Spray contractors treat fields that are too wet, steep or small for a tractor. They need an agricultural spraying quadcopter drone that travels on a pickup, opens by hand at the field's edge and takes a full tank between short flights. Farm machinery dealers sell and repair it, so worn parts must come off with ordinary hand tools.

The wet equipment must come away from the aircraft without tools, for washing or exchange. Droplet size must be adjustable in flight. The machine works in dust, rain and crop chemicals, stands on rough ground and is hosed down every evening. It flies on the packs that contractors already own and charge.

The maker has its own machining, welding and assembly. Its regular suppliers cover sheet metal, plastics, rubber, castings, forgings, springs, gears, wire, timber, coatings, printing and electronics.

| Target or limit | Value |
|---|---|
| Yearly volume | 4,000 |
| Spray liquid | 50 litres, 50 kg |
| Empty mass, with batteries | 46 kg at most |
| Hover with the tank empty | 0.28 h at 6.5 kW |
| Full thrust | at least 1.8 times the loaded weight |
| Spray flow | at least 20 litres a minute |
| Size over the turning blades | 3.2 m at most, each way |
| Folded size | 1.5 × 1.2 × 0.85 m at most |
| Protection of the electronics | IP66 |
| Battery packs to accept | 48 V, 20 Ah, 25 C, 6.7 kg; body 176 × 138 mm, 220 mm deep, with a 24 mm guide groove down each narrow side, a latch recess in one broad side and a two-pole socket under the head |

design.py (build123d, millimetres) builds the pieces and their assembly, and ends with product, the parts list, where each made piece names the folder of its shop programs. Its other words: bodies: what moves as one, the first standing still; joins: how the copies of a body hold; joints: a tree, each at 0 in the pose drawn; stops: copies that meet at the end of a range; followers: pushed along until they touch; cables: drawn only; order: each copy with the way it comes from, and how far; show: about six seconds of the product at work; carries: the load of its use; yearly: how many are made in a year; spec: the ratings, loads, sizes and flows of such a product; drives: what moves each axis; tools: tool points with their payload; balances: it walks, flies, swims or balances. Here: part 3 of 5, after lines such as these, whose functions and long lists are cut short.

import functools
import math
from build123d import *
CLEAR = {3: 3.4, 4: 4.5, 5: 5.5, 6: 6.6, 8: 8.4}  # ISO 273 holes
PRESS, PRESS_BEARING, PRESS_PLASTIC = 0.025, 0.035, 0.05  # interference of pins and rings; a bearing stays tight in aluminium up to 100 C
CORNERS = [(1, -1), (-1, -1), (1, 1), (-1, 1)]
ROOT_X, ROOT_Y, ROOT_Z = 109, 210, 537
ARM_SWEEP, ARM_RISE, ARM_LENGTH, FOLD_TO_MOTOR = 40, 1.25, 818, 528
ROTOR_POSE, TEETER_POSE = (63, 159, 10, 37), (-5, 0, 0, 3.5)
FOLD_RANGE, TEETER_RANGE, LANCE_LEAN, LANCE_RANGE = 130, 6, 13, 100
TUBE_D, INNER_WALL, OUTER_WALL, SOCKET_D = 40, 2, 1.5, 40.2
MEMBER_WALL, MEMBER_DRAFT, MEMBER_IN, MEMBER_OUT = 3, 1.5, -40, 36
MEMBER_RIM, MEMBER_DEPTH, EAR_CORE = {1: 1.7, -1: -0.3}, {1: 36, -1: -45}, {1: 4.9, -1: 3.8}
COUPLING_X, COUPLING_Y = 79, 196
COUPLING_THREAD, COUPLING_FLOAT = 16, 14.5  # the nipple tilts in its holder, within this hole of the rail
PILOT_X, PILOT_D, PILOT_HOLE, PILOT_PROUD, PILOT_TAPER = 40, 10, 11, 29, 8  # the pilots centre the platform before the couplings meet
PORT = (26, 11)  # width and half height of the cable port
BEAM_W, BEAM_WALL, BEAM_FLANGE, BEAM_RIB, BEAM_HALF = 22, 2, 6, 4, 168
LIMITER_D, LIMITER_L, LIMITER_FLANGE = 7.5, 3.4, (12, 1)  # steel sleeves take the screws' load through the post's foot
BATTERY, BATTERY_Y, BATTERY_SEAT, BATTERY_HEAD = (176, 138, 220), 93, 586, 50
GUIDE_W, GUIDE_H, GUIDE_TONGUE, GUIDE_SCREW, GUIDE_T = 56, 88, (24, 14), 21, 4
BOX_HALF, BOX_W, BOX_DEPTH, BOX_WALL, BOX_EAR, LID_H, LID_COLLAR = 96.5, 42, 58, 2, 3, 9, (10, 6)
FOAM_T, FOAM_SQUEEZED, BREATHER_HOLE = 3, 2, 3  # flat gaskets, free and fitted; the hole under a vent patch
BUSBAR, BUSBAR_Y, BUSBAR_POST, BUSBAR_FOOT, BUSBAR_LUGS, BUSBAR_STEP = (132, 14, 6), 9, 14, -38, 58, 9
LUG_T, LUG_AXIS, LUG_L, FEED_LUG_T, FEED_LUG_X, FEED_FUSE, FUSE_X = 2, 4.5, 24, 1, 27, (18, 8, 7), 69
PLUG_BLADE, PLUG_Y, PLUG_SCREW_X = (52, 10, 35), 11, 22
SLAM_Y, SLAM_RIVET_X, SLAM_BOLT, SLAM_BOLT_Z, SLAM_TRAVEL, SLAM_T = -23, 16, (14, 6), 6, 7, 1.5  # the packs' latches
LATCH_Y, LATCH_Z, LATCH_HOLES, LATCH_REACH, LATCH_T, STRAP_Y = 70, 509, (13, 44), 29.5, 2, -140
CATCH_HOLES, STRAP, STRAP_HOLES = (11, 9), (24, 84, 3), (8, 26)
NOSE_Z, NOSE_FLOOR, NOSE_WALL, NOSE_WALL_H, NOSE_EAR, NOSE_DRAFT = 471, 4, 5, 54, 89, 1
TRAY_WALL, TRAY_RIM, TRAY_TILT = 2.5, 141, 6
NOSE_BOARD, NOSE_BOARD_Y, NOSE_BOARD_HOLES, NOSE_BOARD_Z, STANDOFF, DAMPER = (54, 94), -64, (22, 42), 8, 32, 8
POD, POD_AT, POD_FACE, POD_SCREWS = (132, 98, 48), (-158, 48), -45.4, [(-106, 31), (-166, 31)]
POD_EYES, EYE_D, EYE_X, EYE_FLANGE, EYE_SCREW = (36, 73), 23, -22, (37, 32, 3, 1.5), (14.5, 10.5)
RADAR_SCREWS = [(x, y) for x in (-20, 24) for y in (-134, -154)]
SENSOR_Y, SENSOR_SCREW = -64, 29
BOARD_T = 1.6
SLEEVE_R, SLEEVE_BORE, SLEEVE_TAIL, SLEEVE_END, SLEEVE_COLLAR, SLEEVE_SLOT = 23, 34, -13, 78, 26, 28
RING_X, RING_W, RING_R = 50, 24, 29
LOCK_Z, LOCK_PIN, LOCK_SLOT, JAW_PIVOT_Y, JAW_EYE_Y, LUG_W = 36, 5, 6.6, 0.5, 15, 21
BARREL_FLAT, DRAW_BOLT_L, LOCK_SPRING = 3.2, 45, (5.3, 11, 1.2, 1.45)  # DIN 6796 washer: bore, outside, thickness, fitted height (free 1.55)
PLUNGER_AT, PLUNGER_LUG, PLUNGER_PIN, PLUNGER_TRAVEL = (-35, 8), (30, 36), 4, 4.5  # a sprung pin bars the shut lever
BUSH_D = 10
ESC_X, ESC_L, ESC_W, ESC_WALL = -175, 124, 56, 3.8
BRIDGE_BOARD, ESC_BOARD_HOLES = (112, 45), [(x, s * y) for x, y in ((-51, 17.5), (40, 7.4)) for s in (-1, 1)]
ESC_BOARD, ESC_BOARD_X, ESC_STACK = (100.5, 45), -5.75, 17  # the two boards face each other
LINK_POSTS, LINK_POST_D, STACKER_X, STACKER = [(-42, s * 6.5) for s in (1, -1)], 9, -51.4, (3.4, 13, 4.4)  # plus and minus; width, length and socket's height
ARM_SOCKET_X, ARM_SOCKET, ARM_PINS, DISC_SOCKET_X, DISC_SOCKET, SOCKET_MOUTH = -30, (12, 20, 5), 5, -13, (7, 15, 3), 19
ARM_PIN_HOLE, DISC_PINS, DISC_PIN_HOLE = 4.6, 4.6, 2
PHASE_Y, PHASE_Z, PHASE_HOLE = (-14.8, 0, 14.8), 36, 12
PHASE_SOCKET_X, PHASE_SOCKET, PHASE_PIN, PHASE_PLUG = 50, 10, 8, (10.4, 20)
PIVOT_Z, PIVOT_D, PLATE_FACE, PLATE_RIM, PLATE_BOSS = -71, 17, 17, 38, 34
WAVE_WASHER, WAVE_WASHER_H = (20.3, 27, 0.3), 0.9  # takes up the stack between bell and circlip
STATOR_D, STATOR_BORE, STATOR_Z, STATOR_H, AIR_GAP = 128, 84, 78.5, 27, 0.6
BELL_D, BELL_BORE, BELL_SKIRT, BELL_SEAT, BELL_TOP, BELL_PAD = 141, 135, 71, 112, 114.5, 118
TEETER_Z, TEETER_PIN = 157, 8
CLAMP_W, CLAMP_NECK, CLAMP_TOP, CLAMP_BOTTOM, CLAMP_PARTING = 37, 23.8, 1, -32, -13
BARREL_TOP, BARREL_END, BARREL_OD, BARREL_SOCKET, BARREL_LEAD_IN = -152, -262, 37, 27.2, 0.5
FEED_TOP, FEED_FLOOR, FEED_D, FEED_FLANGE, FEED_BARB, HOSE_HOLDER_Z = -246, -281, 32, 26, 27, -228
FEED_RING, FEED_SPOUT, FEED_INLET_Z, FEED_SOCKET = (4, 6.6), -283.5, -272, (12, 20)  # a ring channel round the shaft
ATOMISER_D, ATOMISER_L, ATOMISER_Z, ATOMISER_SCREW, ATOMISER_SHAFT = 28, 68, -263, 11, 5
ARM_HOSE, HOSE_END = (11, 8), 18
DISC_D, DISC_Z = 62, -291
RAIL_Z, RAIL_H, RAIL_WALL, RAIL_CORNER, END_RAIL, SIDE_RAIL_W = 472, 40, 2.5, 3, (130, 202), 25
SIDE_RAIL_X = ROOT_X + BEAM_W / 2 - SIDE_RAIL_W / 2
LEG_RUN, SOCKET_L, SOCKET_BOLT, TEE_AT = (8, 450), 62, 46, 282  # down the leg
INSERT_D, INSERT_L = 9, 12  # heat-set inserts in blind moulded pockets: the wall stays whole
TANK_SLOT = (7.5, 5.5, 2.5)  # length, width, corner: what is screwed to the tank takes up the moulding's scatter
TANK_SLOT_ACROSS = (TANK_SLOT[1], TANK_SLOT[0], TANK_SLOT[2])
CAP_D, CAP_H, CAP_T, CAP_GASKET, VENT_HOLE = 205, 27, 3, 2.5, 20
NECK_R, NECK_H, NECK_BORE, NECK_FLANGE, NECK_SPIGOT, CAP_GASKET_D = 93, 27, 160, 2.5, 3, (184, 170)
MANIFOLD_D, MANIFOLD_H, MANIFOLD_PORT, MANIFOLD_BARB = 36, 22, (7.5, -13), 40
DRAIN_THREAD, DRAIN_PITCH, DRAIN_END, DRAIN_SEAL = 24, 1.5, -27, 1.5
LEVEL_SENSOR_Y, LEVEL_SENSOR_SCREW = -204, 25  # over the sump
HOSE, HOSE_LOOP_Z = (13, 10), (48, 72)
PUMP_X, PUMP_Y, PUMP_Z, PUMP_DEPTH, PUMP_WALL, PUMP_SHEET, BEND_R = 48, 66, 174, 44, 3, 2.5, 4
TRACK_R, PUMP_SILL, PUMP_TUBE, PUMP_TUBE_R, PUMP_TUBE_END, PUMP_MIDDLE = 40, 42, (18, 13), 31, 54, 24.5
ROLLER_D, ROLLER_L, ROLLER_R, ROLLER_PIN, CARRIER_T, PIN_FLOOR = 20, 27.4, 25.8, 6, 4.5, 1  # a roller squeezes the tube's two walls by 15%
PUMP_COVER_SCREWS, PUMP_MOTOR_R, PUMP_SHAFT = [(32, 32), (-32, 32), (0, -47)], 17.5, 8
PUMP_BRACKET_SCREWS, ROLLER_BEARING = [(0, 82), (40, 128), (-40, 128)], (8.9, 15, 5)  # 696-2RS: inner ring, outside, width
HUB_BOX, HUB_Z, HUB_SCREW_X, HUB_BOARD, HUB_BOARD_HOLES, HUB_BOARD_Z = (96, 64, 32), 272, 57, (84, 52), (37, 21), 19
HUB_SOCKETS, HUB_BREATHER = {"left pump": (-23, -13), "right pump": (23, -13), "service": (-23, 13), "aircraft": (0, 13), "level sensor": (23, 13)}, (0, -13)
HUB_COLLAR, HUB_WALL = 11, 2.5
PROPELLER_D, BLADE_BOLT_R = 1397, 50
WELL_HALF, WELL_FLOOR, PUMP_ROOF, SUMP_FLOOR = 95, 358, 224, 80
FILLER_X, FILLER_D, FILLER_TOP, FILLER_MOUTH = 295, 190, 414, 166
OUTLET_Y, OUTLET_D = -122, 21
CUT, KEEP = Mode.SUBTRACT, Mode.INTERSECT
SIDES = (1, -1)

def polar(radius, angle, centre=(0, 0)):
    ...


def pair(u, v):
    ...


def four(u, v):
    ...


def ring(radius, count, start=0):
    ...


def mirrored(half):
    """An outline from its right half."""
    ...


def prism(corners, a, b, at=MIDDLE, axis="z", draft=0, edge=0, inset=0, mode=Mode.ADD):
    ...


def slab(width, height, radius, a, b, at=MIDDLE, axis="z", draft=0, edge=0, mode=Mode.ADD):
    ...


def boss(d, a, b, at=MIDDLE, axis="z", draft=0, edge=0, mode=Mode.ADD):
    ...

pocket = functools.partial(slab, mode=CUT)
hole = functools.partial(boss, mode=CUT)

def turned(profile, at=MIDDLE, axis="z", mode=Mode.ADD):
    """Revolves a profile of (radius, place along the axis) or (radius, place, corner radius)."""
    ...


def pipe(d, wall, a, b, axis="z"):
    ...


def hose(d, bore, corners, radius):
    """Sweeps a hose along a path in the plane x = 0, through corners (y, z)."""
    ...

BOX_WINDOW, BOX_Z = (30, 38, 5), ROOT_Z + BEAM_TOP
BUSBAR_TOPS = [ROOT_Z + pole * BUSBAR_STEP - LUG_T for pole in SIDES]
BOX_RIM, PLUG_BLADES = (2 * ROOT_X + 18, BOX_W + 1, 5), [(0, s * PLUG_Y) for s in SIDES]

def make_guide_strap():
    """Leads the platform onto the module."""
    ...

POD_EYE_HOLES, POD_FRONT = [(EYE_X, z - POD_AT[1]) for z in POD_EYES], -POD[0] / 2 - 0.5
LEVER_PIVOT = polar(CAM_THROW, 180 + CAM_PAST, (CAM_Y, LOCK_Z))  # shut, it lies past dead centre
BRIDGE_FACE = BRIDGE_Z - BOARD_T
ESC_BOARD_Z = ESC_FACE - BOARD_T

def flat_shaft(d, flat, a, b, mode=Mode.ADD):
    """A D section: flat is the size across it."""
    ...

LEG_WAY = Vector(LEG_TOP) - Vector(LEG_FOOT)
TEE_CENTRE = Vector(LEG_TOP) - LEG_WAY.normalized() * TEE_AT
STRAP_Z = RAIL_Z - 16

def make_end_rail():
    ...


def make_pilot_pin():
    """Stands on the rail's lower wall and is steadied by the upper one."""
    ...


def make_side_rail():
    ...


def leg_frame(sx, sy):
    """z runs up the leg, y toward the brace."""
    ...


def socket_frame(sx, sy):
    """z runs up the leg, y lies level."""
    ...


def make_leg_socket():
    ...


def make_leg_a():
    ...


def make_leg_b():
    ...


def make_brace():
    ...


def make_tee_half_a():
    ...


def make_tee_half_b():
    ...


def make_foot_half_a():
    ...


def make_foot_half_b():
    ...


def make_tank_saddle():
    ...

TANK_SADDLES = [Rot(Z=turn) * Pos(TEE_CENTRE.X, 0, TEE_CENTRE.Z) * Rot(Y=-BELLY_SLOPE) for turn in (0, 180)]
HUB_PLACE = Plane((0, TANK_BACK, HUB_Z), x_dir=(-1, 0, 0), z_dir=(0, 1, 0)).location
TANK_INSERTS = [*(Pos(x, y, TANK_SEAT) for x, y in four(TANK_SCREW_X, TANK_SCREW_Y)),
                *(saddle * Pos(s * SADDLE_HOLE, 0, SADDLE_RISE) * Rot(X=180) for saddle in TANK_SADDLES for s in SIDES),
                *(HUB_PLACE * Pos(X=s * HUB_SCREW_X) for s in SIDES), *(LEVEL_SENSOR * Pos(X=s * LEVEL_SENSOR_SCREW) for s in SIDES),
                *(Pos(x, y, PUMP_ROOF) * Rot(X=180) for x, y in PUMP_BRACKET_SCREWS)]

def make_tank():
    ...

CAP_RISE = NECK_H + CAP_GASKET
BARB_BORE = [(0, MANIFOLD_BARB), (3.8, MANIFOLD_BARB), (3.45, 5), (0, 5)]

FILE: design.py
@functools.cache
def manifold_moulding():
    x, z = MANIFOLD_PORT
    r = HOSE[1] / 2
    with BuildPart() as manifold:
        boss(MANIFOLD_D, z, 0, draft=1)
        boss(MANIFOLD_D, z, -MANIFOLD_H, draft=3, edge=4)
        turned([(0, 8), (r, 8), (r, MANIFOLD_BARB - 7), (r + 0.4, MANIFOLD_BARB - 6.8), (r - 0.3, MANIFOLD_BARB), (0, MANIFOLD_BARB)], pair(x, z), "y")
        hole(MANIFOLD_D - 6, 0, 3 - MANIFOLD_H, draft=1.5, edge=2.5)
        turned(BARB_BORE, pair(x, z), "y", CUT)
        boss(DRAIN_THREAD + 6.5, 2.9 - MANIFOLD_H, DRAIN_END, draft=2)
        hole(DRAIN_THREAD - 2 * DRAIN_PITCH, 3 - MANIFOLD_H, DRAIN_END, draft=1)
    return manifold.part


def make_sump_manifold():
    with BuildPart() as manifold:
        add(manifold_moulding())
        hole(DRAIN_THREAD, 3 - MANIFOLD_H, DRAIN_END)
    return manifold.part


# ---------------------------------------------------------------- pumps
PUMP_TRACK = mirrored([(TRACK_R + 0.2, -PUMP_SILL, 2), (TRACK_R + 0.2, TRACK_R + 0.1, TRACK_R - 0.3)])
PUMP_MOTOR_SCREWS = ring(PUMP_MOTOR_R, 4, 45)
PUMP_PILOT = 25
TUBE_NOTCHES = (mirrored([(8.5, PUMP_MIDDLE - 8.7, 8), (8.8, PUMP_DEPTH + 1)]), -PUMP_SILL - 5, -PUMP_SILL + 3, pair(PUMP_TUBE_R, 0), "y")  # these grip the pump tube


def make_pump_housing():
    with BuildPart() as housing:
        prism(PUMP_TRACK, PUMP_DEPTH, 0, draft=0.6, edge=2, inset=-PUMP_WALL)
        boss(7, PUMP_DEPTH, PUMP_DEPTH - 12, PUMP_COVER_SCREWS, draft=1)
        prism(PUMP_TRACK, PUMP_DEPTH, PUMP_WALL, draft=0.6, mode=CUT)
        prism(*TUBE_NOTCHES, mode=CUT)
        hole(PUMP_PILOT + 0.2, 0, PUMP_WALL)
        hole(CLEAR[4], 0, PUMP_WALL, PUMP_MOTOR_SCREWS)
        hole(2.4, PUMP_DEPTH, PUMP_DEPTH - 12, PUMP_COVER_SCREWS)
    return housing.part


def make_pump_cover():
    with BuildPart() as cover:
        prism(PUMP_TRACK, 0, 2.5, draft=2, inset=-PUMP_WALL)
        boss(8, 0, 2.5, PUMP_COVER_SCREWS, draft=2)
        boss(13, 1, 6, draft=2)  # steadies the shaft's end
        hole(PUMP_SHAFT + 0.3, 0, 6)
        hole(CLEAR[3], 0, 2.5, PUMP_COVER_SCREWS)
    return cover.part


ROLLERS = ring(ROLLER_R, 3, 30)
CARRIER_HALF = ROLLER_L / 2 + 0.3 + CARRIER_T


def make_roller_carrier():
    """Two of these face each other, with the rollers between them."""
    with BuildPart() as carrier:
        prism([(*p, 7) for p in ring(ROLLER_R + 14, 3, 30)], 0, CARRIER_T, draft=1.5)
        boss(14, 1, CARRIER_HALF, draft=1)
        boss(ROLLER_BEARING[0] - 0.3, CARRIER_T, CARRIER_HALF - ROLLER_L / 2, ROLLERS, draft=20)  # lands for the bearings' inner rings
        flat_shaft(PUMP_SHAFT + 0.05, PUMP_SHAFT - 0.95, 0, 7, CUT)
        hole(PUMP_SHAFT + 0.7, CARRIER_HALF, 7, draft=1)
        hole(ROLLER_PIN - PRESS_PLASTIC, PIN_FLOOR, CARRIER_T + 1, ROLLERS)  # blind, so that no pin walks out
    return carrier.part


ROLLER_SEAT, ROLLER_BORE = ROLLER_BEARING[1] - PRESS_PLASTIC, 13


def make_pump_roller():
    with BuildPart() as roller:
        Cylinder(ROLLER_D / 2, ROLLER_L)
        chamfer(roller.edges().filter_by(GeomType.CIRCLE).sort_by(Axis.Z)[-1], 0.4)
        Hole(ROLLER_BORE / 2)
        for end in SIDES:
            r, mouth = ROLLER_SEAT / 2, end * ROLLER_L / 2
            turned([(0, mouth), (r + 0.3, mouth), (r, mouth - end * 0.3), (r, mouth - end * ROLLER_BEARING[2]), (0, mouth - end * ROLLER_BEARING[2])], mode=CUT)
    return roller.part


PUMP_PLATE = mirrored([(PUMP_X + 26, PUMP_ROOF - PUMP_Z - PUMP_SHEET - BEND_R), (PUMP_X + 26, -26, 12)])
PUMP_SHELF = mirrored([(PUMP_X + 26, BEND_R), (PUMP_X + 26, 40, 8), (48, 72, 8)])


def make_pump_bracket():
    top = PUMP_ROOF - PUMP_Z
    with BuildPart() as bracket:
        prism(PUMP_PLATE, -PUMP_SHEET, 0)
        with BuildSketch(Plane.XZ.offset(-PUMP_PLATE[0][1])):
            Rectangle(2 * PUMP_PLATE[0][0], PUMP_SHEET, align=(Align.CENTER, Align.MAX))
        revolve(axis=Axis((0, PUMP_PLATE[0][1], BEND_R), (1, 0, 0)), revolution_arc=90)
        prism(PUMP_SHELF, top - PUMP_SHEET, top, axis="y")
        for x, y in PUMP_BRACKET_SCREWS:
            pocket(*(TANK_SLOT if x else TANK_SLOT_ACROSS), top - PUMP_SHEET, top, [(x, y - PUMP_Y)], "y")
        hole(PUMP_PILOT + 0.3, -PUMP_SHEET, 0, pair(PUMP_X, 0))
        hole(CLEAR[4], -PUMP_SHEET, 0, [(s * PUMP_X + x, y) for s in SIDES for x, y in PUMP_MOTOR_SCREWS])
    return bracket.part


HUB_FLANGE = mirrored([(HUB_BOX[0] / 2 + 2, -HUB_BOX[1] / 2 - 2, 8), (HUB_SCREW_X + 11, 0, 12), (HUB_BOX[0] / 2 + 2, HUB_BOX[1] / 2 + 2, 8)])


def make_pump_board_box():
    wide, high, deep = HUB_BOX
    with BuildPart() as box:
        prism(HUB_FLANGE, 0, 3, draft=2)
        boss(HUB_COLLAR, 0, -FOAM_SQUEEZED, pair(HUB_SCREW_X, 0), draft=3)  # the screws clamp these, not the foam
        slab(wide, high, 7, 0, deep, draft=1.5, edge=3.5)
        pocket(wide - 5, high - 5, 4.5, 0, deep - HUB_WALL, draft=1.5, edge=1)
        boss(6, deep - 1, HUB_BOARD_Z, four(*HUB_BOARD_HOLES), draft=1)
        hole(2.4, HUB_BOARD_Z, deep - HUB_WALL, four(*HUB_BOARD_HOLES))
        hole(12.2, deep - 3, deep, HUB_SOCKETS.values())
        hole(BREATHER_HOLE, deep - 3, deep, [HUB_BREATHER])
        pocket(*TANK_SLOT, -FOAM_SQUEEZED, 3, pair(HUB_SCREW_X, 0), draft=0.6)
    return box.part


def make_box_gasket():
    """Closed-cell foam, stuck to the flange: it is the box's floor, so the seal doesn't rest on the tank's wall."""
    with BuildPart() as gasket:
        prism(HUB_FLANGE, 0, FOAM_T)
        hole(HUB_COLLAR, 0, FOAM_T, pair(HUB_SCREW_X, 0))
    return gasket.part


# ---------------------------------------------------------------- boards
BOARD_CORNER, BOARD_HOLE, POST_HOLE = 3, 3.2, 5.3
ESC_LIGHT = (-42.5, -18)  # from the middle of the case
# Terminals, from the middle of each board
POWER_INLET, POWER_MODULE, POWER_LINK = (0, 38), (16, 20), (-21, 22)
FLIGHT_LINK, FLIGHT_ARMS, FLIGHT_AERIALS = (0, 41), [(sx * 5, 29.5 + 3.7 * sy) for sx, sy in CORNERS], [(21, -18), (-21, -8.5), (22, 24), (-23.4, 7)]
FLIGHT_SENSORS = {"camera": (-10, -42), "spotlight": (13, -34.5), "terrain": (0, -42), "radar": (10, -42)}


def face_down(x, y):
    return x, -y


def on_controller_board(x, y):
    return x - ESC_BOARD_X, y


def bare_board(size, screws, *drilled):
    with BuildPart() as board:
        slab(*size, BOARD_CORNER, 0, BOARD_T)
        for d, places in ((BOARD_HOLE, screws), *drilled):
            hole(d, 0, BOARD_T, places)
    return board.part


def make_bridge_board():
    return bare_board(BRIDGE_BOARD, ESC_BOARD_HOLES)

def make_controller_board():
    screws, posts = ([on_controller_board(*at) for at in places] for places in (ESC_BOARD_HOLES, LINK_POSTS))
    arm, disc = ([on_controller_board(x, s * y) for s in SIDES] for x, y in ((ARM_SOCKET_X, ARM_PINS), (DISC_SOCKET_X, DISC_PINS)))
    return bare_board(ESC_BOARD, screws, (POST_HOLE, posts), (ARM_PIN_HOLE, arm), (DISC_PIN_HOLE, disc))


def make_power_board():
    return bare_board(NOSE_BOARD, four(*NOSE_BOARD_HOLES))


def make_flight_board():
    return bare_board(NOSE_BOARD, four(*NOSE_BOARD_HOLES))


def make_pump_board():
    return bare_board(HUB_BOARD, four(*HUB_BOARD_HOLES))


# ---------------------------------------------------------------- bought parts
CAP_HEAD = {3: (5.5, 3, 2.5), 4: (7, 4, 3), 5: (8.5, 5, 4), 6: (10, 6, 5)}  # ISO 4762: head, height, key
BUTTON_HEAD = {3: (5.7, 1.65, 2), 4: (7.6, 2.2, 2.5), 5: (9.5, 2.75, 3), 6: (10.5, 3.3, 4), 8: (14, 4.4, 5)}  # ISO 7380
SHOULDER = {8: (13, 5.5, 4, 6, 11), 10: (16, 7, 5, 8, 8)}  # ISO 7379: head, height, key, thread, its length; the 10 is the short-thread kind
LOCK_NUT = {5: (8, 4.7, 6.2), 6: (10, 5.2, 7)}  # ISO 7040


def hexagon(flats, a, b, mode=Mode.ADD):
    prism(ring(flats / math.sqrt(3), 6), a, b, mode=mode)


@functools.cache
def make_screw(size):
    """From its name, such as ISO4762 M5x12, ISO7380 M4x8 or TAPPING 2.9x9.5."""
    kind, (d, length) = size.split()[0], map(float, size.split()[1].lstrip("M").split("x"))
    head, high, key = {"ISO4762": CAP_HEAD, "ISO7380": BUTTON_HEAD, "TAPPING": {2.9: (5.5, 2.4, 2)}}[kind][d]
    crown = [(head / 2, 0.9 * high), (0.45 * head, high)] if kind == "ISO4762" else [(head / 2, 0.15 * high), (0.42 * head, 0.6 * high), (0.62 * key, high)]
    with BuildPart() as screw:
        turned([(0, -length), (0.38 * d, -length), (d / 2, 0.12 * d - length), (d / 2, 0), (head / 2, 0), *crown, (0, high)])
        hexagon(key, 0.45 * high, high, CUT)
    return screw.part


def make_shoulder_screw(d, length):
    head, high, key, thread, tail = SHOULDER[d]
    with BuildPart() as screw:
        turned([(0, -length - tail), (thread / 2, -length - tail), (thread / 2, -length), (d / 2 - 0.02, -length), (d / 2 - 0.02, 0), (head / 2, 0), (head / 2, high, 0.6), (0, high)])
        hexagon(key, 0.4 * high, high, CUT)
    return screw.part


def make_lock_nut(d):
    flats, body, high = LOCK_NUT[d]
    with BuildPart() as nut:
        hexagon(flats, 0, body)
        boss(flats - 0.5, body, high, edge=0.6)
        hole(d, 0, high)
    return nut.part


def make_ring(bore, d, a, b):
    with BuildPart() as part:
        pipe(d, (d - bore) / 2, a, b)
    return part.part


def make_dowel(d, length):
    with BuildPart() as pin:
        boss(d, 0, length)
        chamfer(pin.edges().filter_by(GeomType.CIRCLE), d / 10)
    return pin.part


def make_spring_pin(d, length):
    with BuildPart() as pin:  # ISO 8752, as driven in
        add(make_dowel(d + PRESS, length))
        hole(0.6 * d, 0, length)
        pocket(d, 0.1 * d, 0, 0, length, [(d / 2, 0)])
    return pin.part


def make_limiter():
    (flange, thick), bore = LIMITER_FLANGE, CLEAR[5] / 2
    with BuildPart() as sleeve:
        turned([(bore, 0), (LIMITER_D / 2, 0), (LIMITER_D / 2, LIMITER_L), (flange / 2, LIMITER_L), (flange / 2, LIMITER_L + thick), (bore, LIMITER_L + thick)])
    return sleeve.part


def make_rivet(grip):
    with BuildPart() as rivet:
        turned([(0, 0.5), (1.2, 0.5), (1.2, 1.7), (3, 1.3), (4, 0.5), (4, 0), (2, 0), (2, -grip), (2.9, -grip - 1.2), (2.2, -grip - 3), (0, -grip - 3)])
    return rivet.part


def make_push_rivet(grip):
    barbs = [(r, -grip - 1.2 * k - z) for k in range(3) for r, z in ((2, 0), (2.65, 0), (2.65, 0.6))]
    with BuildPart() as rivet:
        turned([(0, 1.7), (3, 1.3), (4, 0.5), (4, 0), (2, 0), *barbs, (1.4, -grip - 5), (0, -grip - 5)])
        pocket(1.6, 6, 0, 0, -grip - 5)
    return rivet.part


def make_tank_insert():
    with BuildPart() as insert:  # its knurl and groove are drawn plain
        boss(INSERT_D + PRESS_PLASTIC, 0, -INSERT_L, edge=1)
        hole(5, 0, 1 - INSERT_L)
    return insert.part


def make_grommet():
    bore, r = PHASE_PLUG[0] / 2 - 0.1, PHASE_HOLE / 2
    with BuildPart() as grommet:
        turned([(bore, 1.5), (r + 1.2, 1.5, 0.6), (r + 1.2, -0.2), (r, -0.2), (r, -3.55), (r + 1.2, -3.55), (r + 1.2, -5, 0.6), (bore, -5)], axis="x")
    return grommet.part


def make_phase_socket():
    with BuildPart() as socket:
        slab(PHASE_SOCKET, 11, 1, BRIDGE_FACE - PHASE_Z, -5.5)
        turned([(0, 5), (PHASE_PIN / 2 + 0.6, 5), (PHASE_PIN / 2, 4.4), (PHASE_PIN / 2, -5), (0, -5)], axis="x", mode=CUT)
    return socket.part


def make_phase_plug():
    pin, grip, mouth = (PHASE_PIN + PRESS) / 2, PHASE_PLUG[0] / 2, PHASE_SOCKET / 2
    with BuildPart() as plug:  # its sprung contact band is drawn plain
        turned([(0, -mouth), (pin - 0.8, -mouth), (pin, 1 - mouth), (pin, mouth), (grip - 0.6, mouth), (grip, mouth + 1), (grip, mouth + PHASE_PLUG[1], 1), (0, mouth + PHASE_PLUG[1])], axis="x")
    return plug.part


def make_link_post():
    with BuildPart() as post:
        boss(LINK_POST_D, 0, ESC_STACK)
        hole(5, 0, 10)
    return post.part


def make_board_spacer():
    with BuildPart() as spacer:
        hexagon(5.5, 0, ESC_STACK)
        boss(3, ESC_STACK, ESC_STACK + 6)
        hole(3, 0, 7)
    return spacer.part


def make_board_socket(wide, long, radius):
    with BuildPart() as socket:
        slab(wide, long, radius, 0, ESC_BOARD_Z - SOCKET_MOUTH)
        pocket(wide - 2, long - 2, radius - 1, 0, 7)
    return socket.part


def make_angle_plug(wide, long, radius, deep):
    with BuildPart() as plug:  # its key, seal and contacts are left out
        slab(wide, long, radius, 0, -deep, edge=1)
        slab(wide - 2 + PRESS_PLASTIC, long - 2 + PRESS_PLASTIC, radius - 1, 0, 6.5, edge=0.5)
    return plug.part


def make_port_grommet(wide, high, radius, wall=TRAY_WALL):
    with BuildPart() as grommet:  # its membrane is drawn open
        slab(wide, high, radius, -wall / 2, wall / 2, axis="y")
        for side in SIDES:
            slab(wide + 3, high + 3, radius + 1.5, side * wall / 2, side * (wall / 2 + 1.5), axis="y")
        pocket(wide - 3, high - 3, radius - 1.5, -4, 4, axis="y")
    return grommet.part


def make_vent_patch():
    with BuildPart() as patch:
        boss(10, 0, 0.3)
    return patch.part


def make_cable_bush():
    tube, sleeve = TUBE_D / 2 - OUTER_WALL + 0.03, SLEEVE_BORE / 2 - 0.05
    with BuildPart() as bush:
        turned([(16.45, -3, 0.2), (sleeve, -3), (sleeve, 0), (tube, 0), (tube, 9), (tube - 0.8, 10), (16.45, 10)], axis="x")
    return bush.part


def make_flanged_bush():
    with BuildPart() as bush:
        turned([(TEETER_PIN / 2 + 0.01, -9), (BUSH_D / 2, -9), (BUSH_D / 2, 0), (7.5, 0), (7.5, 1), (TEETER_PIN / 2 + 0.01, 1)])
    return bush.part


CIRCLIP_T = 1.2  # ring thickness
CIRCLIP_LUG = 4  # height of the lugs, across the ring
CIRCLIP_B = 2.6  # ring's width opposite the gap
CIRCLIP_HOLE = 2  # plier holes
CIRCLIP_WIDE = 4  # width of a lug, along the ring
CIRCLIP_GROOVE = 19  # groove diameter
CIRCLIP_GAP = 3.6  # gap between the lugs, fitted


def make_circlip_ring():
    inner = CIRCLIP_GROOVE / 2  # it sits on the groove's floor
    across = CIRCLIP_GAP / 2 + CIRCLIP_WIDE / 2  # from the middle to a plier hole
    with BuildPart() as ring:
        with BuildSketch() as flat:
            with Locations((0, 0.2 * CIRCLIP_B)):
                Circle(inner + 0.8 * CIRCLIP_B)  # off centre: the ring thins towards its lugs
            with Locations((-across, -0.6 * inner), (across, -0.6 * inner)):
                Rectangle(CIRCLIP_WIDE, inner + CIRCLIP_LUG, align=(Align.CENTER, Align.MAX))
            Circle(inner + CIRCLIP_LUG, mode=Mode.INTERSECT)
            Circle(inner, mode=Mode.SUBTRACT)
            Rectangle(CIRCLIP_GAP, inner + 2 * CIRCLIP_LUG, align=(Align.CENTER, Align.MAX), mode=Mode.SUBTRACT)
            fillet(flat.vertices(), 0.15 * CIRCLIP_B)
            down = math.sqrt((inner + CIRCLIP_LUG - CIRCLIP_HOLE) ** 2 - across**2)
            with Locations((-across, -down), (across, -down)):
                Circle(CIRCLIP_HOLE / 2, mode=Mode.SUBTRACT)  # for the pliers
        extrude(amount=CIRCLIP_T)
    return ring.part


def make_draw_bolt():
    with BuildPart() as bolt:  # DIN 444
        boss(11, -3, 3, axis="x")
        boss(5, 4, DRAW_BOLT_L)
        hole(LOCK_PIN + 0.1, -3, 3, axis="x")
    return bolt.part


def make_lock_spring():
    bore, outside, thick, high = LOCK_SPRING
    with BuildPart() as washer:
        turned([(bore / 2, high - thick), (outside / 2, 0), (outside / 2, thick), (bore / 2, high)])
    return washer.part


def make_plunger_body():
    with BuildPart() as body:
        boss(6, -5.5, 0)
        hexagon(8, 0, 10)
        hole(PLUNGER_PIN + 0.05, -6, 10)
    return body.part


def make_plunger_pin():
    with BuildPart() as pin:
        boss(PLUNGER_PIN, 10, -11, edge=0.6)
        turned([(0, 10), (3.5, 10), (3.5, 13), (6, 16), (6, 19, 1.5), (0, 19)])
    return pin.part


def make_wave_washer():
    bore, outside, thick = WAVE_WASHER
    wave = (WAVE_WASHER_H - thick) / 2
    rim = lambda radius: Edge.make_spline([(*polar(radius, a), wave + polar(wave, 3 * a)[0]) for a in range(0, 360, 10)], periodic=True)
    with BuildPart() as washer:
        extrude(Face.make_surface_from_curves(rim(bore / 2), rim(outside / 2)), thick, UP)
    return washer.part


STATOR_SLOTS, ROTOR_POLES = 36, 42


def make_stator():
    with BuildPart() as stator:
        with BuildSketch(Plane.XY.offset(STATOR_Z)):
            Circle(STATOR_D / 2)
            Circle(STATOR_D / 2 - 1.5, mode=CUT)
            with PolarLocations(STATOR_D / 2, STATOR_SLOTS, 180 / STATOR_SLOTS):
                Rectangle(5, 2, mode=CUT)
            Circle(STATOR_BORE / 2 + 4)
            with PolarLocations(54, STATOR_SLOTS):
                Rectangle(18, 4)
            Circle(STATOR_BORE / 2, mode=CUT)
        extrude(amount=STATOR_H)
    return stator.part


def make_windings():
    with BuildPart() as coil:
        slab(7.8, STATOR_H + 6, 3.5, 47, 62, axis="x")
        pocket(4, STATOR_H, 0, 47, 62, axis="x")
    with BuildPart() as windings:
        turned([(48, STATOR_Z - 4.5), (52, STATOR_Z - 4.5), (52, STATOR_Z - 2), (48, STATOR_Z - 2)])  # the links between the coils
        with Locations((0, 0, STATOR_Z + STATOR_H / 2)), PolarLocations(0, STATOR_SLOTS):
            add(coil.part)
    return windings.part


def make_magnet_ring():
    face = STATOR_D / 2 + AIR_GAP
    with BuildPart() as rotor:
        pipe(BELL_D, (BELL_D - BELL_BORE) / 2, BELL_SKIRT, BELL_SEAT)
        with BuildSketch(Plane.XY.offset(STATOR_Z)):
            with PolarLocations(face + 2, ROTOR_POLES):
                Rectangle(4, 8)
        extrude(amount=STATOR_H)
    return rotor.part


PLUG_Z = BOX_Z + BOX_EAR
PLUG_POSTS = [(x, y, top - PLUG_Z) for pole, top in zip(SIDES, BUSBAR_TOPS) for x, y in pair(BUSBAR_POST, pole * BUSBAR_Y)]


def make_battery():
    wide, deep, high = BATTERY
    reach = BATTERY_Y - 2 - deep / 2
    with BuildPart() as battery:
        slab(wide, deep, 10, 0, -high, edge=5)
        slab(wide + 8, deep + reach, 12, 0, BATTERY_HEAD, [(0, -reach / 2)], edge=8)
        pocket(84, deep + 60, 0, BATTERY_HEAD, BATTERY_HEAD - 6)
        pocket(9, GUIDE_TONGUE[0] + 0.3, 0, 0, -high, pair(wide / 2, 0))
        for side in SIDES:  # cooling grid
            pocket(16, 24, 0, side * deep / 2, side * (deep / 2 - 3), [(22 * i - 55, -28 - 32 * k) for i in range(6) for k in range(6)], "y")
        pocket(PLUG_BLADE[0] + 0.1, PLUG_BLADE[1] + 0.1, 3, 0, PLUG_Z + PLUG_BLADE[2] + 1 - BATTERY_SEAT, [(0, PLUG_Y - BATTERY_Y)])
        pocket(SLAM_BOLT[0] + 3, SLAM_BOLT[1] + 1.4, 0, deep / 2, deep / 2 - 6, [(0, ROOT_Z + MEMBER_DEPTH[1] + SLAM_BOLT_Z - BATTERY_SEAT)], "y")  # for the latch
        boss(16, BATTERY_HEAD - 6, BATTERY_HEAD - 4, [(0, 42)])  # power button
        with BuildSketch(Plane((0, -20, BATTERY_HEAD - 28), x_dir=(1, 0, 0), z_dir=(0, -1, 0))):  # carrying strap
            Circle(47)
            Circle(42, mode=CUT)
        extrude(amount=11, both=True)
    return battery.part


def make_slam_latch():
    with BuildPart() as case:
        slab(2 * SLAM_RIVET_X + 12, 20, 4, 0, SLAM_T)
        slab(20, 34, 2, 0, 11, [(0, -1)])
        pocket(SLAM_BOLT[0] + 0.2, SLAM_BOLT[1] + 0.2, 0, -19, 7 + SLAM_TRAVEL, [(0, SLAM_BOLT_Z)], "y")
        pocket(10.4, 6 + SLAM_TRAVEL, 0, SLAM_BOLT_Z, 11, [(0, SLAM_TRAVEL / 2)])
        hole(4.3, 0, SLAM_T, pair(SLAM_RIVET_X, 0))
    return case.part


def make_slam_bolt():
    low, high = (SLAM_BOLT_Z + s * SLAM_BOLT[1] / 2 for s in (-1, 1))
    with BuildPart() as bolt:
        prism([(-29, low), (7, low), (7, high), (-24.8, high), (-29, low + 0.5)], -SLAM_BOLT[0] / 2, SLAM_BOLT[0] / 2, axis="x")
        slab(10, 6, 1, SLAM_BOLT_Z, 19)  # thumb piece
    return bolt.part


def make_battery_plug():
    with BuildPart() as plug:
        slab(PLUG_BLADE[0] + 12, 37, 4, 0, -8)
        slab(*PLUG_BLADE[:2], 3, 0, PLUG_BLADE[2], PLUG_BLADES, edge=2)
        for x, y, end in PLUG_POSTS:
            slab(13, 13, 1, -8, end, [(x, y)])
            hole(8, end, end + 12, [(x, y)])
        hole(3, 0, -6, pair(PLUG_SCREW_X, 0))
    return plug.part


def make_cable_lug():
    with BuildPart() as lug:  # two lie back to back on one screw
        slab(18, 12, 4, 0, LUG_T, [(3, 0)])
        boss(2 * LUG_AXIS - 0.5, 10, LUG_L, [(0, LUG_AXIS)], "x")
        hole(6.4, 0, LUG_T)
    return lug.part


FEED_LUG_BARREL = Pos(8, 0, 1.5) * Rot(Y=45)


def make_feed_lug():
    with BuildPart() as lug:  # DIN 46234, bent
        slab(15, 10, 4, 0, FEED_LUG_T, [(2.5, 0)])
        add(FEED_LUG_BARREL * make_dowel(4, 12))
        hole(5.3, 0, FEED_LUG_T)
    return lug.part


def make_antenna():
    with BuildPart() as antenna:
        turned([(0, -5), (5, -5), (5, 0), (12.5, 0), (12, 76, 1), (10, 78), (10, 118, 1.5), (0, 118)])
        boss(5.5, 10, 13.4, [(0, 62)], "y", edge=1)  # the screw that holds its cap
    return antenna.part


LATCH_PIVOT, LATCH_BAIL, BAIL_WIRE, LATCH_TOP = 10, (-8, 7.4), 4, 18.5  # above the latch's back
SAFETY_X, SAFETY_TRAVEL = -27, 4  # the catch hooks over the edge of a window in the lever


def make_latch_base():
    with BuildPart() as base:
        slab(57, 17, 3, 0, LATCH_T, [(-22.5, 0)])
        for side in SIDES:
            prism(mirrored([(6, 0), (6, 16, 5.5)]), side * (8.5 - LATCH_T), side * 8.5, axis="y")
        boss(5, -11.2, 11.2, [(0, LATCH_PIVOT)], "y")
        guide = [(SAFETY_X - SAFETY_TRAVEL / 2, 0)]
        slab(18, 12, 1, 0, 8, guide)
        pocket(10 + SAFETY_TRAVEL, 8.1, 0, LATCH_T, 6.1, guide)
        pocket(3 + SAFETY_TRAVEL, 6.2, 0, 6, 8, guide)
        hole(4.5, 0, LATCH_T, [(-h, 0) for h in LATCH_HOLES])
    return base.part


def make_latch_lever():
    top, under, half = LATCH_TOP, LATCH_TOP - LATCH_T, 8.7 + LATCH_T
    with BuildPart() as lever:
        prism([(8, top, 7), (-57, top), (-57, 15.5), (-24, 0), (-19, 0), (-12, 2.4), (8, 2.4, 7)], -half, half, axis="y")
        prism([(11, 19), (-7.2, 19), (-7.2, under), (-60, under), (-60, 0), (11, 0)], -8.7, 8.7, axis="y", mode=CUT)
        hole(5.1, -11, 11, [(0, LATCH_PIVOT)], "y")
        hole(BAIL_WIRE + 0.1, -11, 11, [LATCH_BAIL], "y")
        hole(9, 15, 19, [(-h, 0) for h in LATCH_HOLES])
        pocket(12, 8, 0, 15, 19, [(SAFETY_X - 4, 0)])
    return lever.part


def make_latch_catch():
    hook = [(-1.5, 5), (1.5, 5), (1.5, LATCH_TOP), (4.5, LATCH_TOP), (4.5, LATCH_TOP + 0.5), (1, LATCH_TOP + 5), (-1.5, LATCH_TOP + 5)]
    with BuildPart() as catch:
        slab(10, 8, 0, LATCH_T, 6, [(SAFETY_X, 0)])
        prism(hook, -3, 3, [(SAFETY_X, 0)], "y")
    return catch.part


def make_latch_bail():
    (x, z), half, end = LATCH_BAIL, 16 - BAIL_WIRE / 2, LATCH_REACH + BAIL_WIRE / 2
    with BuildPart() as bail:
        with BuildLine(Plane.XY.offset(z)) as path:
            FilletPolyline((x, 7.5), (x, half), (end, half), (end, -half), (x, -half), (x, -7.5), radius=2.6)
        with BuildSketch(Plane((x, 7.5, z), z_dir=(0, 1, 0))):
            Circle(BAIL_WIRE / 2)
        sweep(path=path.line)
    return bail.part


def make_catch_plate():
    with BuildPart() as plate:
        slab(17, 30, 2, 0, LATCH_T, [(8.5, 0)])
        prism([(1, 0), (1, LATCH_T), (0, LATCH_T), (0, 9.7), (3.5, 13.2), (2.1, 14.6), (-LATCH_T, 10.5), (-LATCH_T, 0)], -7.75, 7.75, axis="y")
        hole(4.5, 0, LATCH_T, [(CATCH_HOLES[0], s * CATCH_HOLES[1]) for s in SIDES])
    return plate.part


def make_radar():
    with BuildPart() as radar:
        slab(86, 90, 30, -39, 104, [(-212, 46)], "x", edge=9)
        slab(60, 48, 5, 0, 58, [(2, -150)], edge=5)
        hole(4, 0, 8, RADAR_SCREWS)
    return radar.part


def make_pod_eye(lens):
    """The camera, or with a wider lens the lamp."""
    with BuildPart() as eye:
        turned([(0, -28), (EYE_D / 2 - 0.05, -28), (EYE_D / 2 - 0.05, 0), (EYE_D / 2 + 1.5, 0), (EYE_D / 2 + 1, 3.5), (lens / 2, 3.5), (lens / 2 - 1, 2), (0, 3)])
        slab(*EYE_FLANGE[:3], 0, EYE_FLANGE[3])
        hole(CLEAR[3], 0, EYE_FLANGE[3], pair(*EYE_SCREW))
    return eye.part


SENSOR_EAR = 3.5


def make_terrain_sensor():
    with BuildPart() as sensor:
        slab(2 * SENSOR_SCREW + 10, 14, 5, 0, SENSOR_EAR)
        slab(46, 60, 6, 0, 12, edge=2)
        boss(12, 12, 14, [(0, 18)], edge=1)
        hole(CLEAR[4], 0, SENSOR_EAR, pair(SENSOR_SCREW, 0))
    return sensor.part


def make_standoff():
    with BuildPart() as post:
        hexagon(5.5, 0, STANDOFF)
        hole(3, 0, STANDOFF)
    return post.part


def make_damper():
    with BuildPart() as damper:
        turned([(0, -6), (1.5, -6), (1.5, 0), (3.7, 0), (3.7, 1), (3, DAMPER / 2), (3.7, DAMPER - 1), (3.7, DAMPER), (0, DAMPER)])
        hole(3, DAMPER, DAMPER - 3.6)
    return damper.part


def make_block(width, height, radius, depth):
    with BuildPart() as block:
        slab(width, height, radius, 0, depth, edge=min(radius, depth) / 2 if depth > 3 else 0)
    return block.part


def make_level_sensor():
    """Looks down through the tank's wall at the liquid, as far as the sump's floor."""
    with BuildPart() as sensor:
        slab(2 * LEVEL_SENSOR_SCREW + 12, 16, 5, 0, 3)
        slab(36, 36, 6, 0, 14, edge=2)
        pocket(*TANK_SLOT, 0, 3, pair(LEVEL_SENSOR_SCREW, 0))
    return sensor.part


def make_drain_plug():
    """Its strainer stands in the tank's outlet, so that dirt gathers in the plug and comes out with it."""
    r, mesh, top = DRAIN_THREAD / 2, OUTLET_D / 2 - 0.2, 2 - DRAIN_END
    with BuildPart() as plug:
        turned([(0, -4), (r + 4, -4), (r + 4, -DRAIN_SEAL), (r, -DRAIN_SEAL), (r, 8), (mesh, 8), (mesh, top - 1), (mesh - 0.7, top), (mesh - 1.3, top), (mesh - 1.3, 0), (0, 0)])
        slab(28, 5, 2, -3, -10, edge=1.5)
        with Locations((0, 0, 17)), PolarLocations(mesh, 4):  # mesh panels, drawn open
            Box(10, 12, 15, mode=CUT)
    return plug.part


def make_hand_screw():
    with BuildPart() as knob:
        boss(30, 0, 4, edge=1.5)
        slab(38, 7, 3, 3, 17, draft=3, edge=2)
        boss(8, 0, -16)
    return knob.part


def make_atomiser_motor():
    with BuildPart() as motor:
        boss(ATOMISER_D, 0, ATOMISER_L, edge=2)
        hole(ATOMISER_SHAFT + 0.06, 0, ATOMISER_L - 6)
        hole(3, 0, 5, [(0, s * ATOMISER_SCREW) for s in SIDES])
    return motor.part


ATOMISER_TIP = DISC_Z + 2 - ATOMISER_Z


def make_atomiser_shaft():
    with BuildPart() as shaft:
        boss(ATOMISER_SHAFT, ATOMISER_TIP + 6, ATOMISER_L - 6.1)
        flat_shaft(ATOMISER_SHAFT, ATOMISER_SHAFT - 0.5, ATOMISER_TIP, ATOMISER_TIP + 6)
        hole(3, ATOMISER_TIP, ATOMISER_TIP + 8)
    return shaft.part


GEARMOTOR_L = 78


def make_pump_motor():
    with BuildPart() as motor:
        turned([(0, -GEARMOTOR_L), (20, -GEARMOTOR_L, 3), (20, -36), (21, -36), (21, 0), (PUMP_PILOT / 2, 0), (PUMP_PILOT / 2, 5), (PUMP_SHAFT / 2 + 0.03, 5), (PUMP_SHAFT / 2 + 0.03, -25), (0, -25)])
        hole(4, 0, -8, PUMP_MOTOR_SCREWS)
    return motor.part


def make_pump_shaft():
    with BuildPart() as shaft:
        boss(PUMP_SHAFT, -24.9 - PUMP_SHEET, PUMP_MIDDLE - CARRIER_HALF)
        flat_shaft(PUMP_SHAFT, PUMP_SHAFT - 1, PUMP_MIDDLE - CARRIER_HALF, PUMP_DEPTH + 5)
    return shaft.part


def make_pump_tube():
    r = PUMP_TUBE_R
    with BuildPart() as tube:  # drawn round; the rollers pinch it shut against the track
        hose(*PUMP_TUBE, [(-r, -PUMP_TUBE_END), (-r, r - 0.2), (r, r - 0.2), (r, -PUMP_TUBE_END)], r - 0.2)
    return tube.part


def make_hose_reducer():
    with BuildPart() as reducer:  # its barbs are drawn plain
        turned([(4, -18), (HOSE[1] / 2, -18), (HOSE[1] / 2, -3), (9.5, -3), (9.5, 0), (PUMP_TUBE[1] / 2, 0), (PUMP_TUBE[1] / 2, 13), (4, 13)])
    return reducer.part


PORT_Y, PORT_Z = PUMP_Y + PUMP_MIDDLE, PUMP_Z - PUMP_TUBE_END
COUPLING_Z, COUPLING_HEX = RAIL_Z - RAIL_H / 2, 5


def suction_hose(side):
    x, z = side * MANIFOLD_PORT[0], SUMP_FLOOR + MANIFOLD_PORT[1]
    port = side * (PUMP_X - PUMP_TUBE_R)
    with BuildPart() as part:
        with BuildLine() as path:
            Line((x, OUTLET_Y + 22, z), (x, OUTLET_Y + MANIFOLD_BARB, z))
            Spline((x, OUTLET_Y + MANIFOLD_BARB, z), (port, 8, HOSE_LOOP_Z[0]), (port, PORT_Y, PORT_Z - 18), tangents=[(0, 1, 0), (0, 0, 1)])
            Line((port, PORT_Y, PORT_Z - 18), (port, PORT_Y, PORT_Z - 3))
        with BuildSketch(Plane((x, OUTLET_Y + 22, z), z_dir=(0, 1, 0))):
            Circle(HOSE[0] / 2)
            Circle(HOSE[1] / 2, mode=CUT)
        sweep(path=path.line)
    return part.part


def make_riser_hose():
    with BuildPart() as part:
        hose(*HOSE, [(PORT_Y, PORT_Z - 3), (PORT_Y, 46), (206, HOSE_LOOP_Z[1] + 8), (218, 200), (COUPLING_Y, 380), (COUPLING_Y, COUPLING_Z - COUPLING_HEX)], 42)
    return part.part


def make_nipple_holder():
    r = COUPLING_THREAD / 2
    with BuildPart() as holder:
        turned([(0, -24), (HOSE[1] / 2, -24), (HOSE[1] / 2, 0), (r, 0), (r, 7), (5.6, 7), (5.6, 4), (6.2, 4), (6.2, 1), (0, 1)])
        hexagon(18, -COUPLING_HEX, 0)
        hole(8, -30, 2)
    return holder.part


def make_coupling_nipple():
    with BuildPart() as nipple:  # it tilts on the O-ring in its collar, which is drawn plain
        turned([(4, 1), (6.17, 1), (6.17, 3.97), (5.3, 3.97), (5.3, 12), (6, 14), (6, RAIL_H + 14), (4.8, RAIL_H + 17), (4, RAIL_H + 17)])
    return nipple.part


def arm_hose_barb(start):
    r, end = ARM_HOSE[1] / 2, start + HOSE_END - 2
    return [(0, 0), (r, 0), (r, end - 4), (r + 0.3, end - 3.9), (r - 0.4, end), (0, end)]


COUPLING_HOSE, ELBOW_HOSE = 8, 6  # where the hose begins, from each elbow's corner


def make_coupling_socket():
    mouth, floor, r = MEMBER_DEPTH[-1], MEMBER_DEPTH[-1] + MEMBER_WALL, COUPLING_THREAD / 2
    with BuildPart() as socket:
        turned([(7.2, mouth), (r, mouth), (r, floor), (10, floor), (10, floor + 16), (7, floor + 20), (7, 7, 3), (0, 7), (0, 4.5), (4, 4.5), (4, mouth + 18), (6.05, mouth + 18), (6.05, mouth + 2.5)])
        turned(arm_hose_barb(COUPLING_HOSE), axis="x")
        hole(8, mouth, 4.5)
        hole(6.4, 0, 30, axis="x")
    return socket.part


def make_feed_elbow():
    spigot = FEED_SOCKET[0] - FEED_BARB
    with BuildPart() as elbow:
        boss(10, ELBOW_HOSE, -5, edge=0.8)
        boss(ARM_HOSE[1], 0, spigot, axis="x")
        turned(arm_hose_barb(ELBOW_HOSE))
        hole(6.4, -3.4, 30)
        hole(6.2, 0, spigot, axis="x")
    return elbow.part


def make_hose_holder():
    barrel = BARREL_OD - 0.46
    with BuildPart() as holder:
        boss(barrel + 2, -4, 4)
        slab(16, ARM_HOSE[0] + 3, 5, -4, 4, [(FEED_BARB - 1, 0)])
        hole(barrel, -4, 4, draft=0.6)
        hole(ARM_HOSE[0], -4, 4, [(FEED_BARB, 0)])
    return holder.part


def make_strainer():
    r = NECK_BORE / 2
    with BuildPart() as basket:
        turned([(0, -120), (50, -120), (r - 0.3, -6), (r - 0.3, 0), (r + 4, 0), (r + 4, 2), (r - 0.3, 2), (r - 0.3, CAP_RISE - 3.2), (r - 1.8, CAP_RISE - 3.2), (r - 1.8, -6), (48.8, -118.5), (0, -118.5)])
        with Locations((0, 0, -40), (0, 0, -88)), PolarLocations(64, 8):  # mesh panels, drawn open
            Box(44, 30, 42, mode=CUT)
    return basket.part


def make_vent():
    with BuildPart() as vent:
        r = VENT_HOLE / 2
        turned([(2, 2), (r - 1.2, 2), (r - 1.2, -7), (r - 0.4, -7), (r + 0.35, -CAP_T), (r - 0.05, -CAP_T), (r - 0.05, 0), (23, 0), (22, 5, 2), (2, 6)])
    return vent.part


def make_rail_plug():
    with BuildPart() as plug:
        slab(RAIL_H, RAIL_H, 3, 0, 4, edge=2)
        slab(RAIL_H - 2 * RAIL_WALL + 0.08, RAIL_H - 2 * RAIL_WALL + 0.08, 2, 0, -12)
        pocket(RAIL_H - 9, RAIL_H - 9, 1, 1, -12)
    return plug.part


def make_panel_socket():
    with BuildPart() as socket:
        turned([(0, -7), (6, -7), (6, 0), (7.5, 0), (7.5, 14, 2), (0, 14)])
        slab(19, 19, 3, 0, 3)
    return socket.part


def make_thin_nut(d, flats, high):
    with BuildPart() as nut:
        hexagon(flats, 0, high)
        hole(d, 0, high)
    return nut.part


def make_module_socket():
    with BuildPart() as socket:
        slab(PORT[0] + 8, 2 * PORT[1] + 8, 5, 0, 3)
        slab(PORT[0], 2 * PORT[1], 5, 0, -10)
        slab(PORT[0] + 8, 2 * PORT[1] + 8, 5, -MEMBER_WALL - 0.45, -MEMBER_WALL - 2.5)  # the shells close round the groove
        pipe(22, 2, 3, 12)
    return socket.part


def make_module_plug():
    with BuildPart() as plug:
        turned([(0, 3), (9, 3), (9, 12), (12.5, 12), (12.5, 26), (6, 42), (0, 42)])
    return plug.part


# ---------------------------------------------------------------- where things stand
UP, DOWN = (0, 0, 1), (0, 0, -1)


def aim(x, y, z, way=UP):
    """A place whose z points along way: for a screw, from its tip to its head."""
    return Plane((x, y, z), z_dir=way).location


HEADINGS = [sy * (90 - sx * (90 - ARM_SWEEP)) for sx, sy in CORNERS]
ROOTS = [Pos(sx * ROOT_X, sy * ROOT_Y, ROOT_Z) * Rot(Z=heading) * Rot(Y=-ARM_RISE) for (sx, sy), heading in zip(CORNERS, HEADINGS)]
HANDS = [-sx * sy for sx, sy in CORNERS]  # the way that an arm folds, and that its rotor turns
FOLDS = [root * Pos(X=ARM_LENGTH - FOLD_TO_MOTOR) for root in ROOTS]
LOCKS = [fold * Pos(X=RING_X) * Rot(Z=90 - 90 * hand) for fold, hand in zip(FOLDS, HANDS)]
MOTORS = [root * Pos(X=ARM_LENGTH) for root in ROOTS]
ESCS = [motor * Pos(X=ESC_X) for motor in MOTORS]
PHASES = [esc * Pos(PHASE_SOCKET_X, y, PHASE_Z) for esc in ESCS for y in PHASE_Y]
PLATES = [motor * Rot(Z=90 + 90 * sx) for motor, (sx, sy) in zip(MOTORS, CORNERS)]  # on the side toward the nose
ROTORS = [motor * Rot(Z=pose - heading) for motor, pose, heading in zip(MOTORS, ROTOR_POSE, HEADINGS)]
TEETERS = [rotor * Pos(Z=TEETER_Z) * Rot(Y=pose) for rotor, pose in zip(ROTORS, TEETER_POSE)]
BLADES = [teeter * Rot(Z=turn) * Pos(BLADE_BOLT_R, 0, CLAMP_PARTING) for teeter in TEETERS for turn in (0, 180)]
LANCES = [plate * Pos(Z=PIVOT_Z) * Rot(Y=side * LANCE_LEAN) for plate, side in zip(PLATES[2:], SIDES)]
FEEDS = [lance * Rot(Z=-90 + side * 35) for lance, side in zip(LANCES, SIDES)]
HALVES = [Rot(Z=0), Rot(Z=180)]  # rear and front, or left and right
MEMBERS = [half * Pos(0, ROOT_Y, ROOT_Z) for half in HALVES]
BEAMS = [half * Pos(ROOT_X, 0, ROOT_Z) for half in HALVES]
POSTS = [Pos(side * ROOT_X, 0, ROOT_Z + MEMBER_DEPTH[1]) * half for side in SIDES for half in HALVES]
PILOTS = [half * Pos(PILOT_X, END_RAIL[1], RAIL_Z + RAIL_H / 2) for half in HALVES]
NIPPLES = [Pos(side * COUPLING_X, COUPLING_Y, COUPLING_Z) for side in SIDES]
COUPLINGS = [Pos(side * COUPLING_X, COUPLING_Y, ROOT_Z) * Rot(Z=90 - side * (90 - ARM_SWEEP)) for side in SIDES]
ELBOWS = [feed * Pos(FEED_BARB, 0, FEED_INLET_Z) for feed in FEEDS]
HOSE_ENDS = [*(p * aim(COUPLING_HOSE, 0, 0, (1, 0, 0)) for p in COUPLINGS), *(p * Pos(Z=ELBOW_HOSE) for p in ELBOWS)]
FLANK = ROOT_X + BEAM_W / 2
LATCHES = [half * Plane((FLANK, LATCH_Y, LATCH_Z), x_dir=DOWN, z_dir=(1, 0, 0)).location for half in HALVES]
BUSBARS = [half * Pos(0, BUSBAR_Y, top - BUSBAR[2]) for half, top in zip(HALVES, BUSBAR_TOPS)]
LUGS = [bar * Plane((x, y, BUSBAR[2] + LUG_T), x_dir=(x, 0, 0), z_dir=face).location for face in (DOWN, UP) for bar in BUSBARS for x, y in pair(BUSBAR_LUGS, 0)]
FEED_LUGS = [BUSBARS[0] * Pos(X=FEED_LUG_X) * Rot(X=180), BUSBARS[1] * Pos(FEED_LUG_X, 0, BUSBAR[2])]
BOX_FLOOR, LID = Pos(Z=BOX_Z - BOX_DEPTH + BOX_WALL), Pos(Z=PLUG_Z + FOAM_SQUEEZED)

FUSE = BOX_FLOOR * Pos(FUSE_X, BUSBAR_Y)
BATTERY_LATCHES = [member * Pos(0, SLAM_Y, MEMBER_DEPTH[1]) for member in MEMBERS]
NOSE = Pos(0, -ROOT_Y - MEMBER_OUT, NOSE_Z)
POD_WALL = NOSE * Pos(POD_FACE, 0, -NOSE_FLOOR) * Rot(Y=MEMBER_DRAFT) * Pos(Z=NOSE_FLOOR)
POD_PLACE = POD_WALL * Pos(0, *POD_AT)
EYES = [POD_PLACE * Plane((x, POD_FRONT, z), x_dir=(side, 0, 0), z_dir=(0, -1, 0)).location for (x, z), side in zip(POD_EYE_HOLES, (-1, 1))]
LEGS = [leg_frame(*corner) for corner in CORNERS]
SOCKETS = [socket_frame(*corner) for corner in CORNERS]
TEES = [place * Pos(Z=-TEE_AT) for place in LEGS]
FEET = [place * Pos(Z=-LEG_WAY.length) for place in LEGS]
DRAIN = Pos(0, OUTLET_Y, SUMP_FLOOR + DRAIN_END)
PUMP_BAY = Plane((0, PUMP_Y, PUMP_Z), x_dir=(-1, 0, 0), z_dir=(0, 1, 0)).location
PUMPS = [PUMP_BAY * Pos(X=-side * PUMP_X) for side in SIDES]
ROLLER_BEARINGS = [pump * aim(x, y, PUMP_MIDDLE + end * (ROLLER_L / 2 - ROLLER_BEARING[2]), (0, 0, end)) for pump in PUMPS for x, y in ROLLERS for end in SIDES]
PUMP_PORTS = [Pos(side * (PUMP_X + way * PUMP_TUBE_R), PORT_Y, PORT_Z) for side in SIDES for way in (-1, 1)]
FILLERS = [Pos(side * FILLER_X, 0, FILLER_TOP) for side in SIDES]
HUB = HUB_PLACE * Pos(Z=FOAM_SQUEEZED)
DRAW_WAY = (0, LEVER_PIVOT[0] - JAW_EYE_Y, LEVER_PIVOT[1] - LOCK_Z)
LEVER_PINS = [lock * Plane((0, *LEVER_PIVOT), x_dir=(1, 0, 0), z_dir=DRAW_WAY).location for lock in LOCKS]
PLUNGERS = [fold * aim(PLUNGER_LUG[0] + 0.1, hand * PLUNGER_AT[0], PLUNGER_AT[1], (-1, 0, 0)) for fold, hand in zip(FOLDS, HANDS)]
FLIGHT_BOARD_Z = NOSE_BOARD_Z + BOARD_T + STANDOFF + DAMPER

SCREWS = {
    "Member screw, thread lock": "ISO4762 M5x20", "Beam screw, thread lock": "ISO4762 M5x12", "Post screw, thread lock": "ISO4762 M5x16", "Grip screw, nylon patch": "ISO4762 M6x16",
    "Guide screw, nylon patch": "ISO7380 M4x8", "Box screw, nylon patch": "ISO4762 M5x14", "Plug screw, nylon patch": "ISO7380 M3x10", "Busbar screw, nylon patch": "ISO7380 M8x16",
    "Busbar foot screw": "TAPPING 2.9x13", "Lug screw, nylon patch": "ISO7380 M6x10", "Feed screw, nylon patch": "ISO7380 M5x6",
    "Nose screw, thread lock": "ISO7380 M5x10", "Tray screw, nylon patch": "ISO4762 M3x20", "Flight board screw, nylon patch": "ISO4762 M3x5", "Pod screw": "TAPPING 2.9x13", "Bezel screw": "TAPPING 2.9x6.5",
    "Radar screw, nylon patch": "ISO7380 M4x10", "Sensor screw, nylon patch": "ISO7380 M4x8",
    "Case screw, thread lock": "ISO7380 M4x6", "Controller board screw, nylon patch": "ISO7380 M3x6", "Link screw, nylon patch": "ISO7380 M5x10", "Saddle screw, thread lock": "ISO4762 M4x6",
    "Pinch screw, thread lock": "ISO4762 M5x25", "Motor screw, thread lock": "ISO4762 M6x16", "Plate screw, nylon patch": "ISO7380 M5x12", "Guard screw, nylon patch": "ISO7380 M4x8",
    "Motor cover screw, nylon patch": "ISO7380 M3x5", "Yoke screw, thread lock": "ISO4762 M5x12", "Atomiser screw, nylon patch": "ISO7380 M3x6", "Disc screw, thread lock": "ISO7380 M3x6",
    "Pilot screw, thread lock": "ISO7380 M6x12", "Socket bolt": "ISO7380 M5x45", "Leg bolt": "ISO7380 M5x45", "Brace bolt": "ISO7380 M5x35", "Barrel bolt": "ISO7380 M5x40", "Tank screw, nylon patch": "ISO4762 M5x12", "Pump motor screw, nylon patch": "ISO7380 M4x12",
    "Pump cover screw": "TAPPING 2.9x9.5", "Pump board screw": "TAPPING 2.9x9.5",
}

if __name__ == "__main__":
    def screws(name, places):
        size = next(size for full, size in SCREWS.items() if full.split(",")[0] == name)
        return copies(make_screw(size), places)

    def copies(piece, places):
        return [place * piece for place in places]

    assembly = Compound(children=[
        *copies(make_end_rail(), [h * Pos(0, END_RAIL[1], RAIL_Z) for h in HALVES]),  # End rail
        *copies(make_side_rail(), [h * Pos(SIDE_RAIL_X, 0, RAIL_Z) for h in HALVES]),  # Side rail
        *copies(make_leg_socket(), SOCKETS),  # Leg socket
        *copies(make_rail_plug(), [h * aim(s * END_RAIL[0], END_RAIL[1], RAIL_Z, (s, 0, 0)) for h in HALVES for s in SIDES]),  # Rail plug
        *copies(make_catch_plate(), [p * Pos(X=LATCH_REACH) for p in LATCHES]),  # Catch plate
        *copies(make_rivet(LATCH_T + RAIL_WALL), [p * Pos(LATCH_REACH + CATCH_HOLES[0], s * CATCH_HOLES[1], LATCH_T) for p in LATCHES for s in SIDES]),  # Catch rivet
        *copies(make_guide_strap(), [h * Plane((FLANK, STRAP_Y, STRAP_Z), x_dir=(0, 1, 0), z_dir=(1, 0, 0)).location for h in HALVES]),  # Guide strap
        *copies(make_rivet(STRAP[2] + RAIL_WALL), [h * aim(FLANK + STRAP[2], STRAP_Y, STRAP_Z + z, (1, 0, 0)) for h in HALVES for z in STRAP_HOLES]),  # Strap rivet
        *copies(make_nipple_holder(), NIPPLES),  # Nipple holder
        *copies(make_coupling_nipple(), NIPPLES),  # Coupling nipple
        *copies(make_pilot_pin(), PILOTS),  # Pilot pin
        *screws("Pilot screw", [p * aim(0, 0, -RAIL_H, DOWN) for p in PILOTS]),  # Pilot screw, thread lock
        Location() * make_tank(),  # Tank-1
        *copies(make_tank_insert(), TANK_INSERTS),  # Tank insert
        *screws("Tank screw", [p * Pos(Z=t) for p, t in zip(TANK_INSERTS, [RAIL_WALL] * 4 + [3] * 4 + [FOAM_SQUEEZED + 3] * 2 + [3] * 2 + [PUMP_SHEET] * 3)]),  # Tank screw, nylon patch
        *copies(make_tank_saddle(), TANK_SADDLES),  # Tank saddle
        *copies(make_brace(), [Plane((s * TEE_CENTRE.X, 0, TEE_CENTRE.Z), x_dir=(LEG_WAY.Z, 0, -s * LEG_WAY.X), z_dir=(s * LEG_WAY.X, 0, LEG_WAY.Z)).location for s in SIDES]),  # Brace
        *copies(make_tee_half_a(), TEES),  # Tee half A
        *copies(make_tee_half_b(), TEES),  # Tee half B
        *copies(make_leg_a(), LEGS[1:3]),  # Landing strut A
        *copies(make_leg_b(), LEGS[::3]),  # Landing strut B
        *copies(make_foot_half_a(), FEET),  # Foot half A
        *copies(make_foot_half_b(), FEET),  # Foot half B
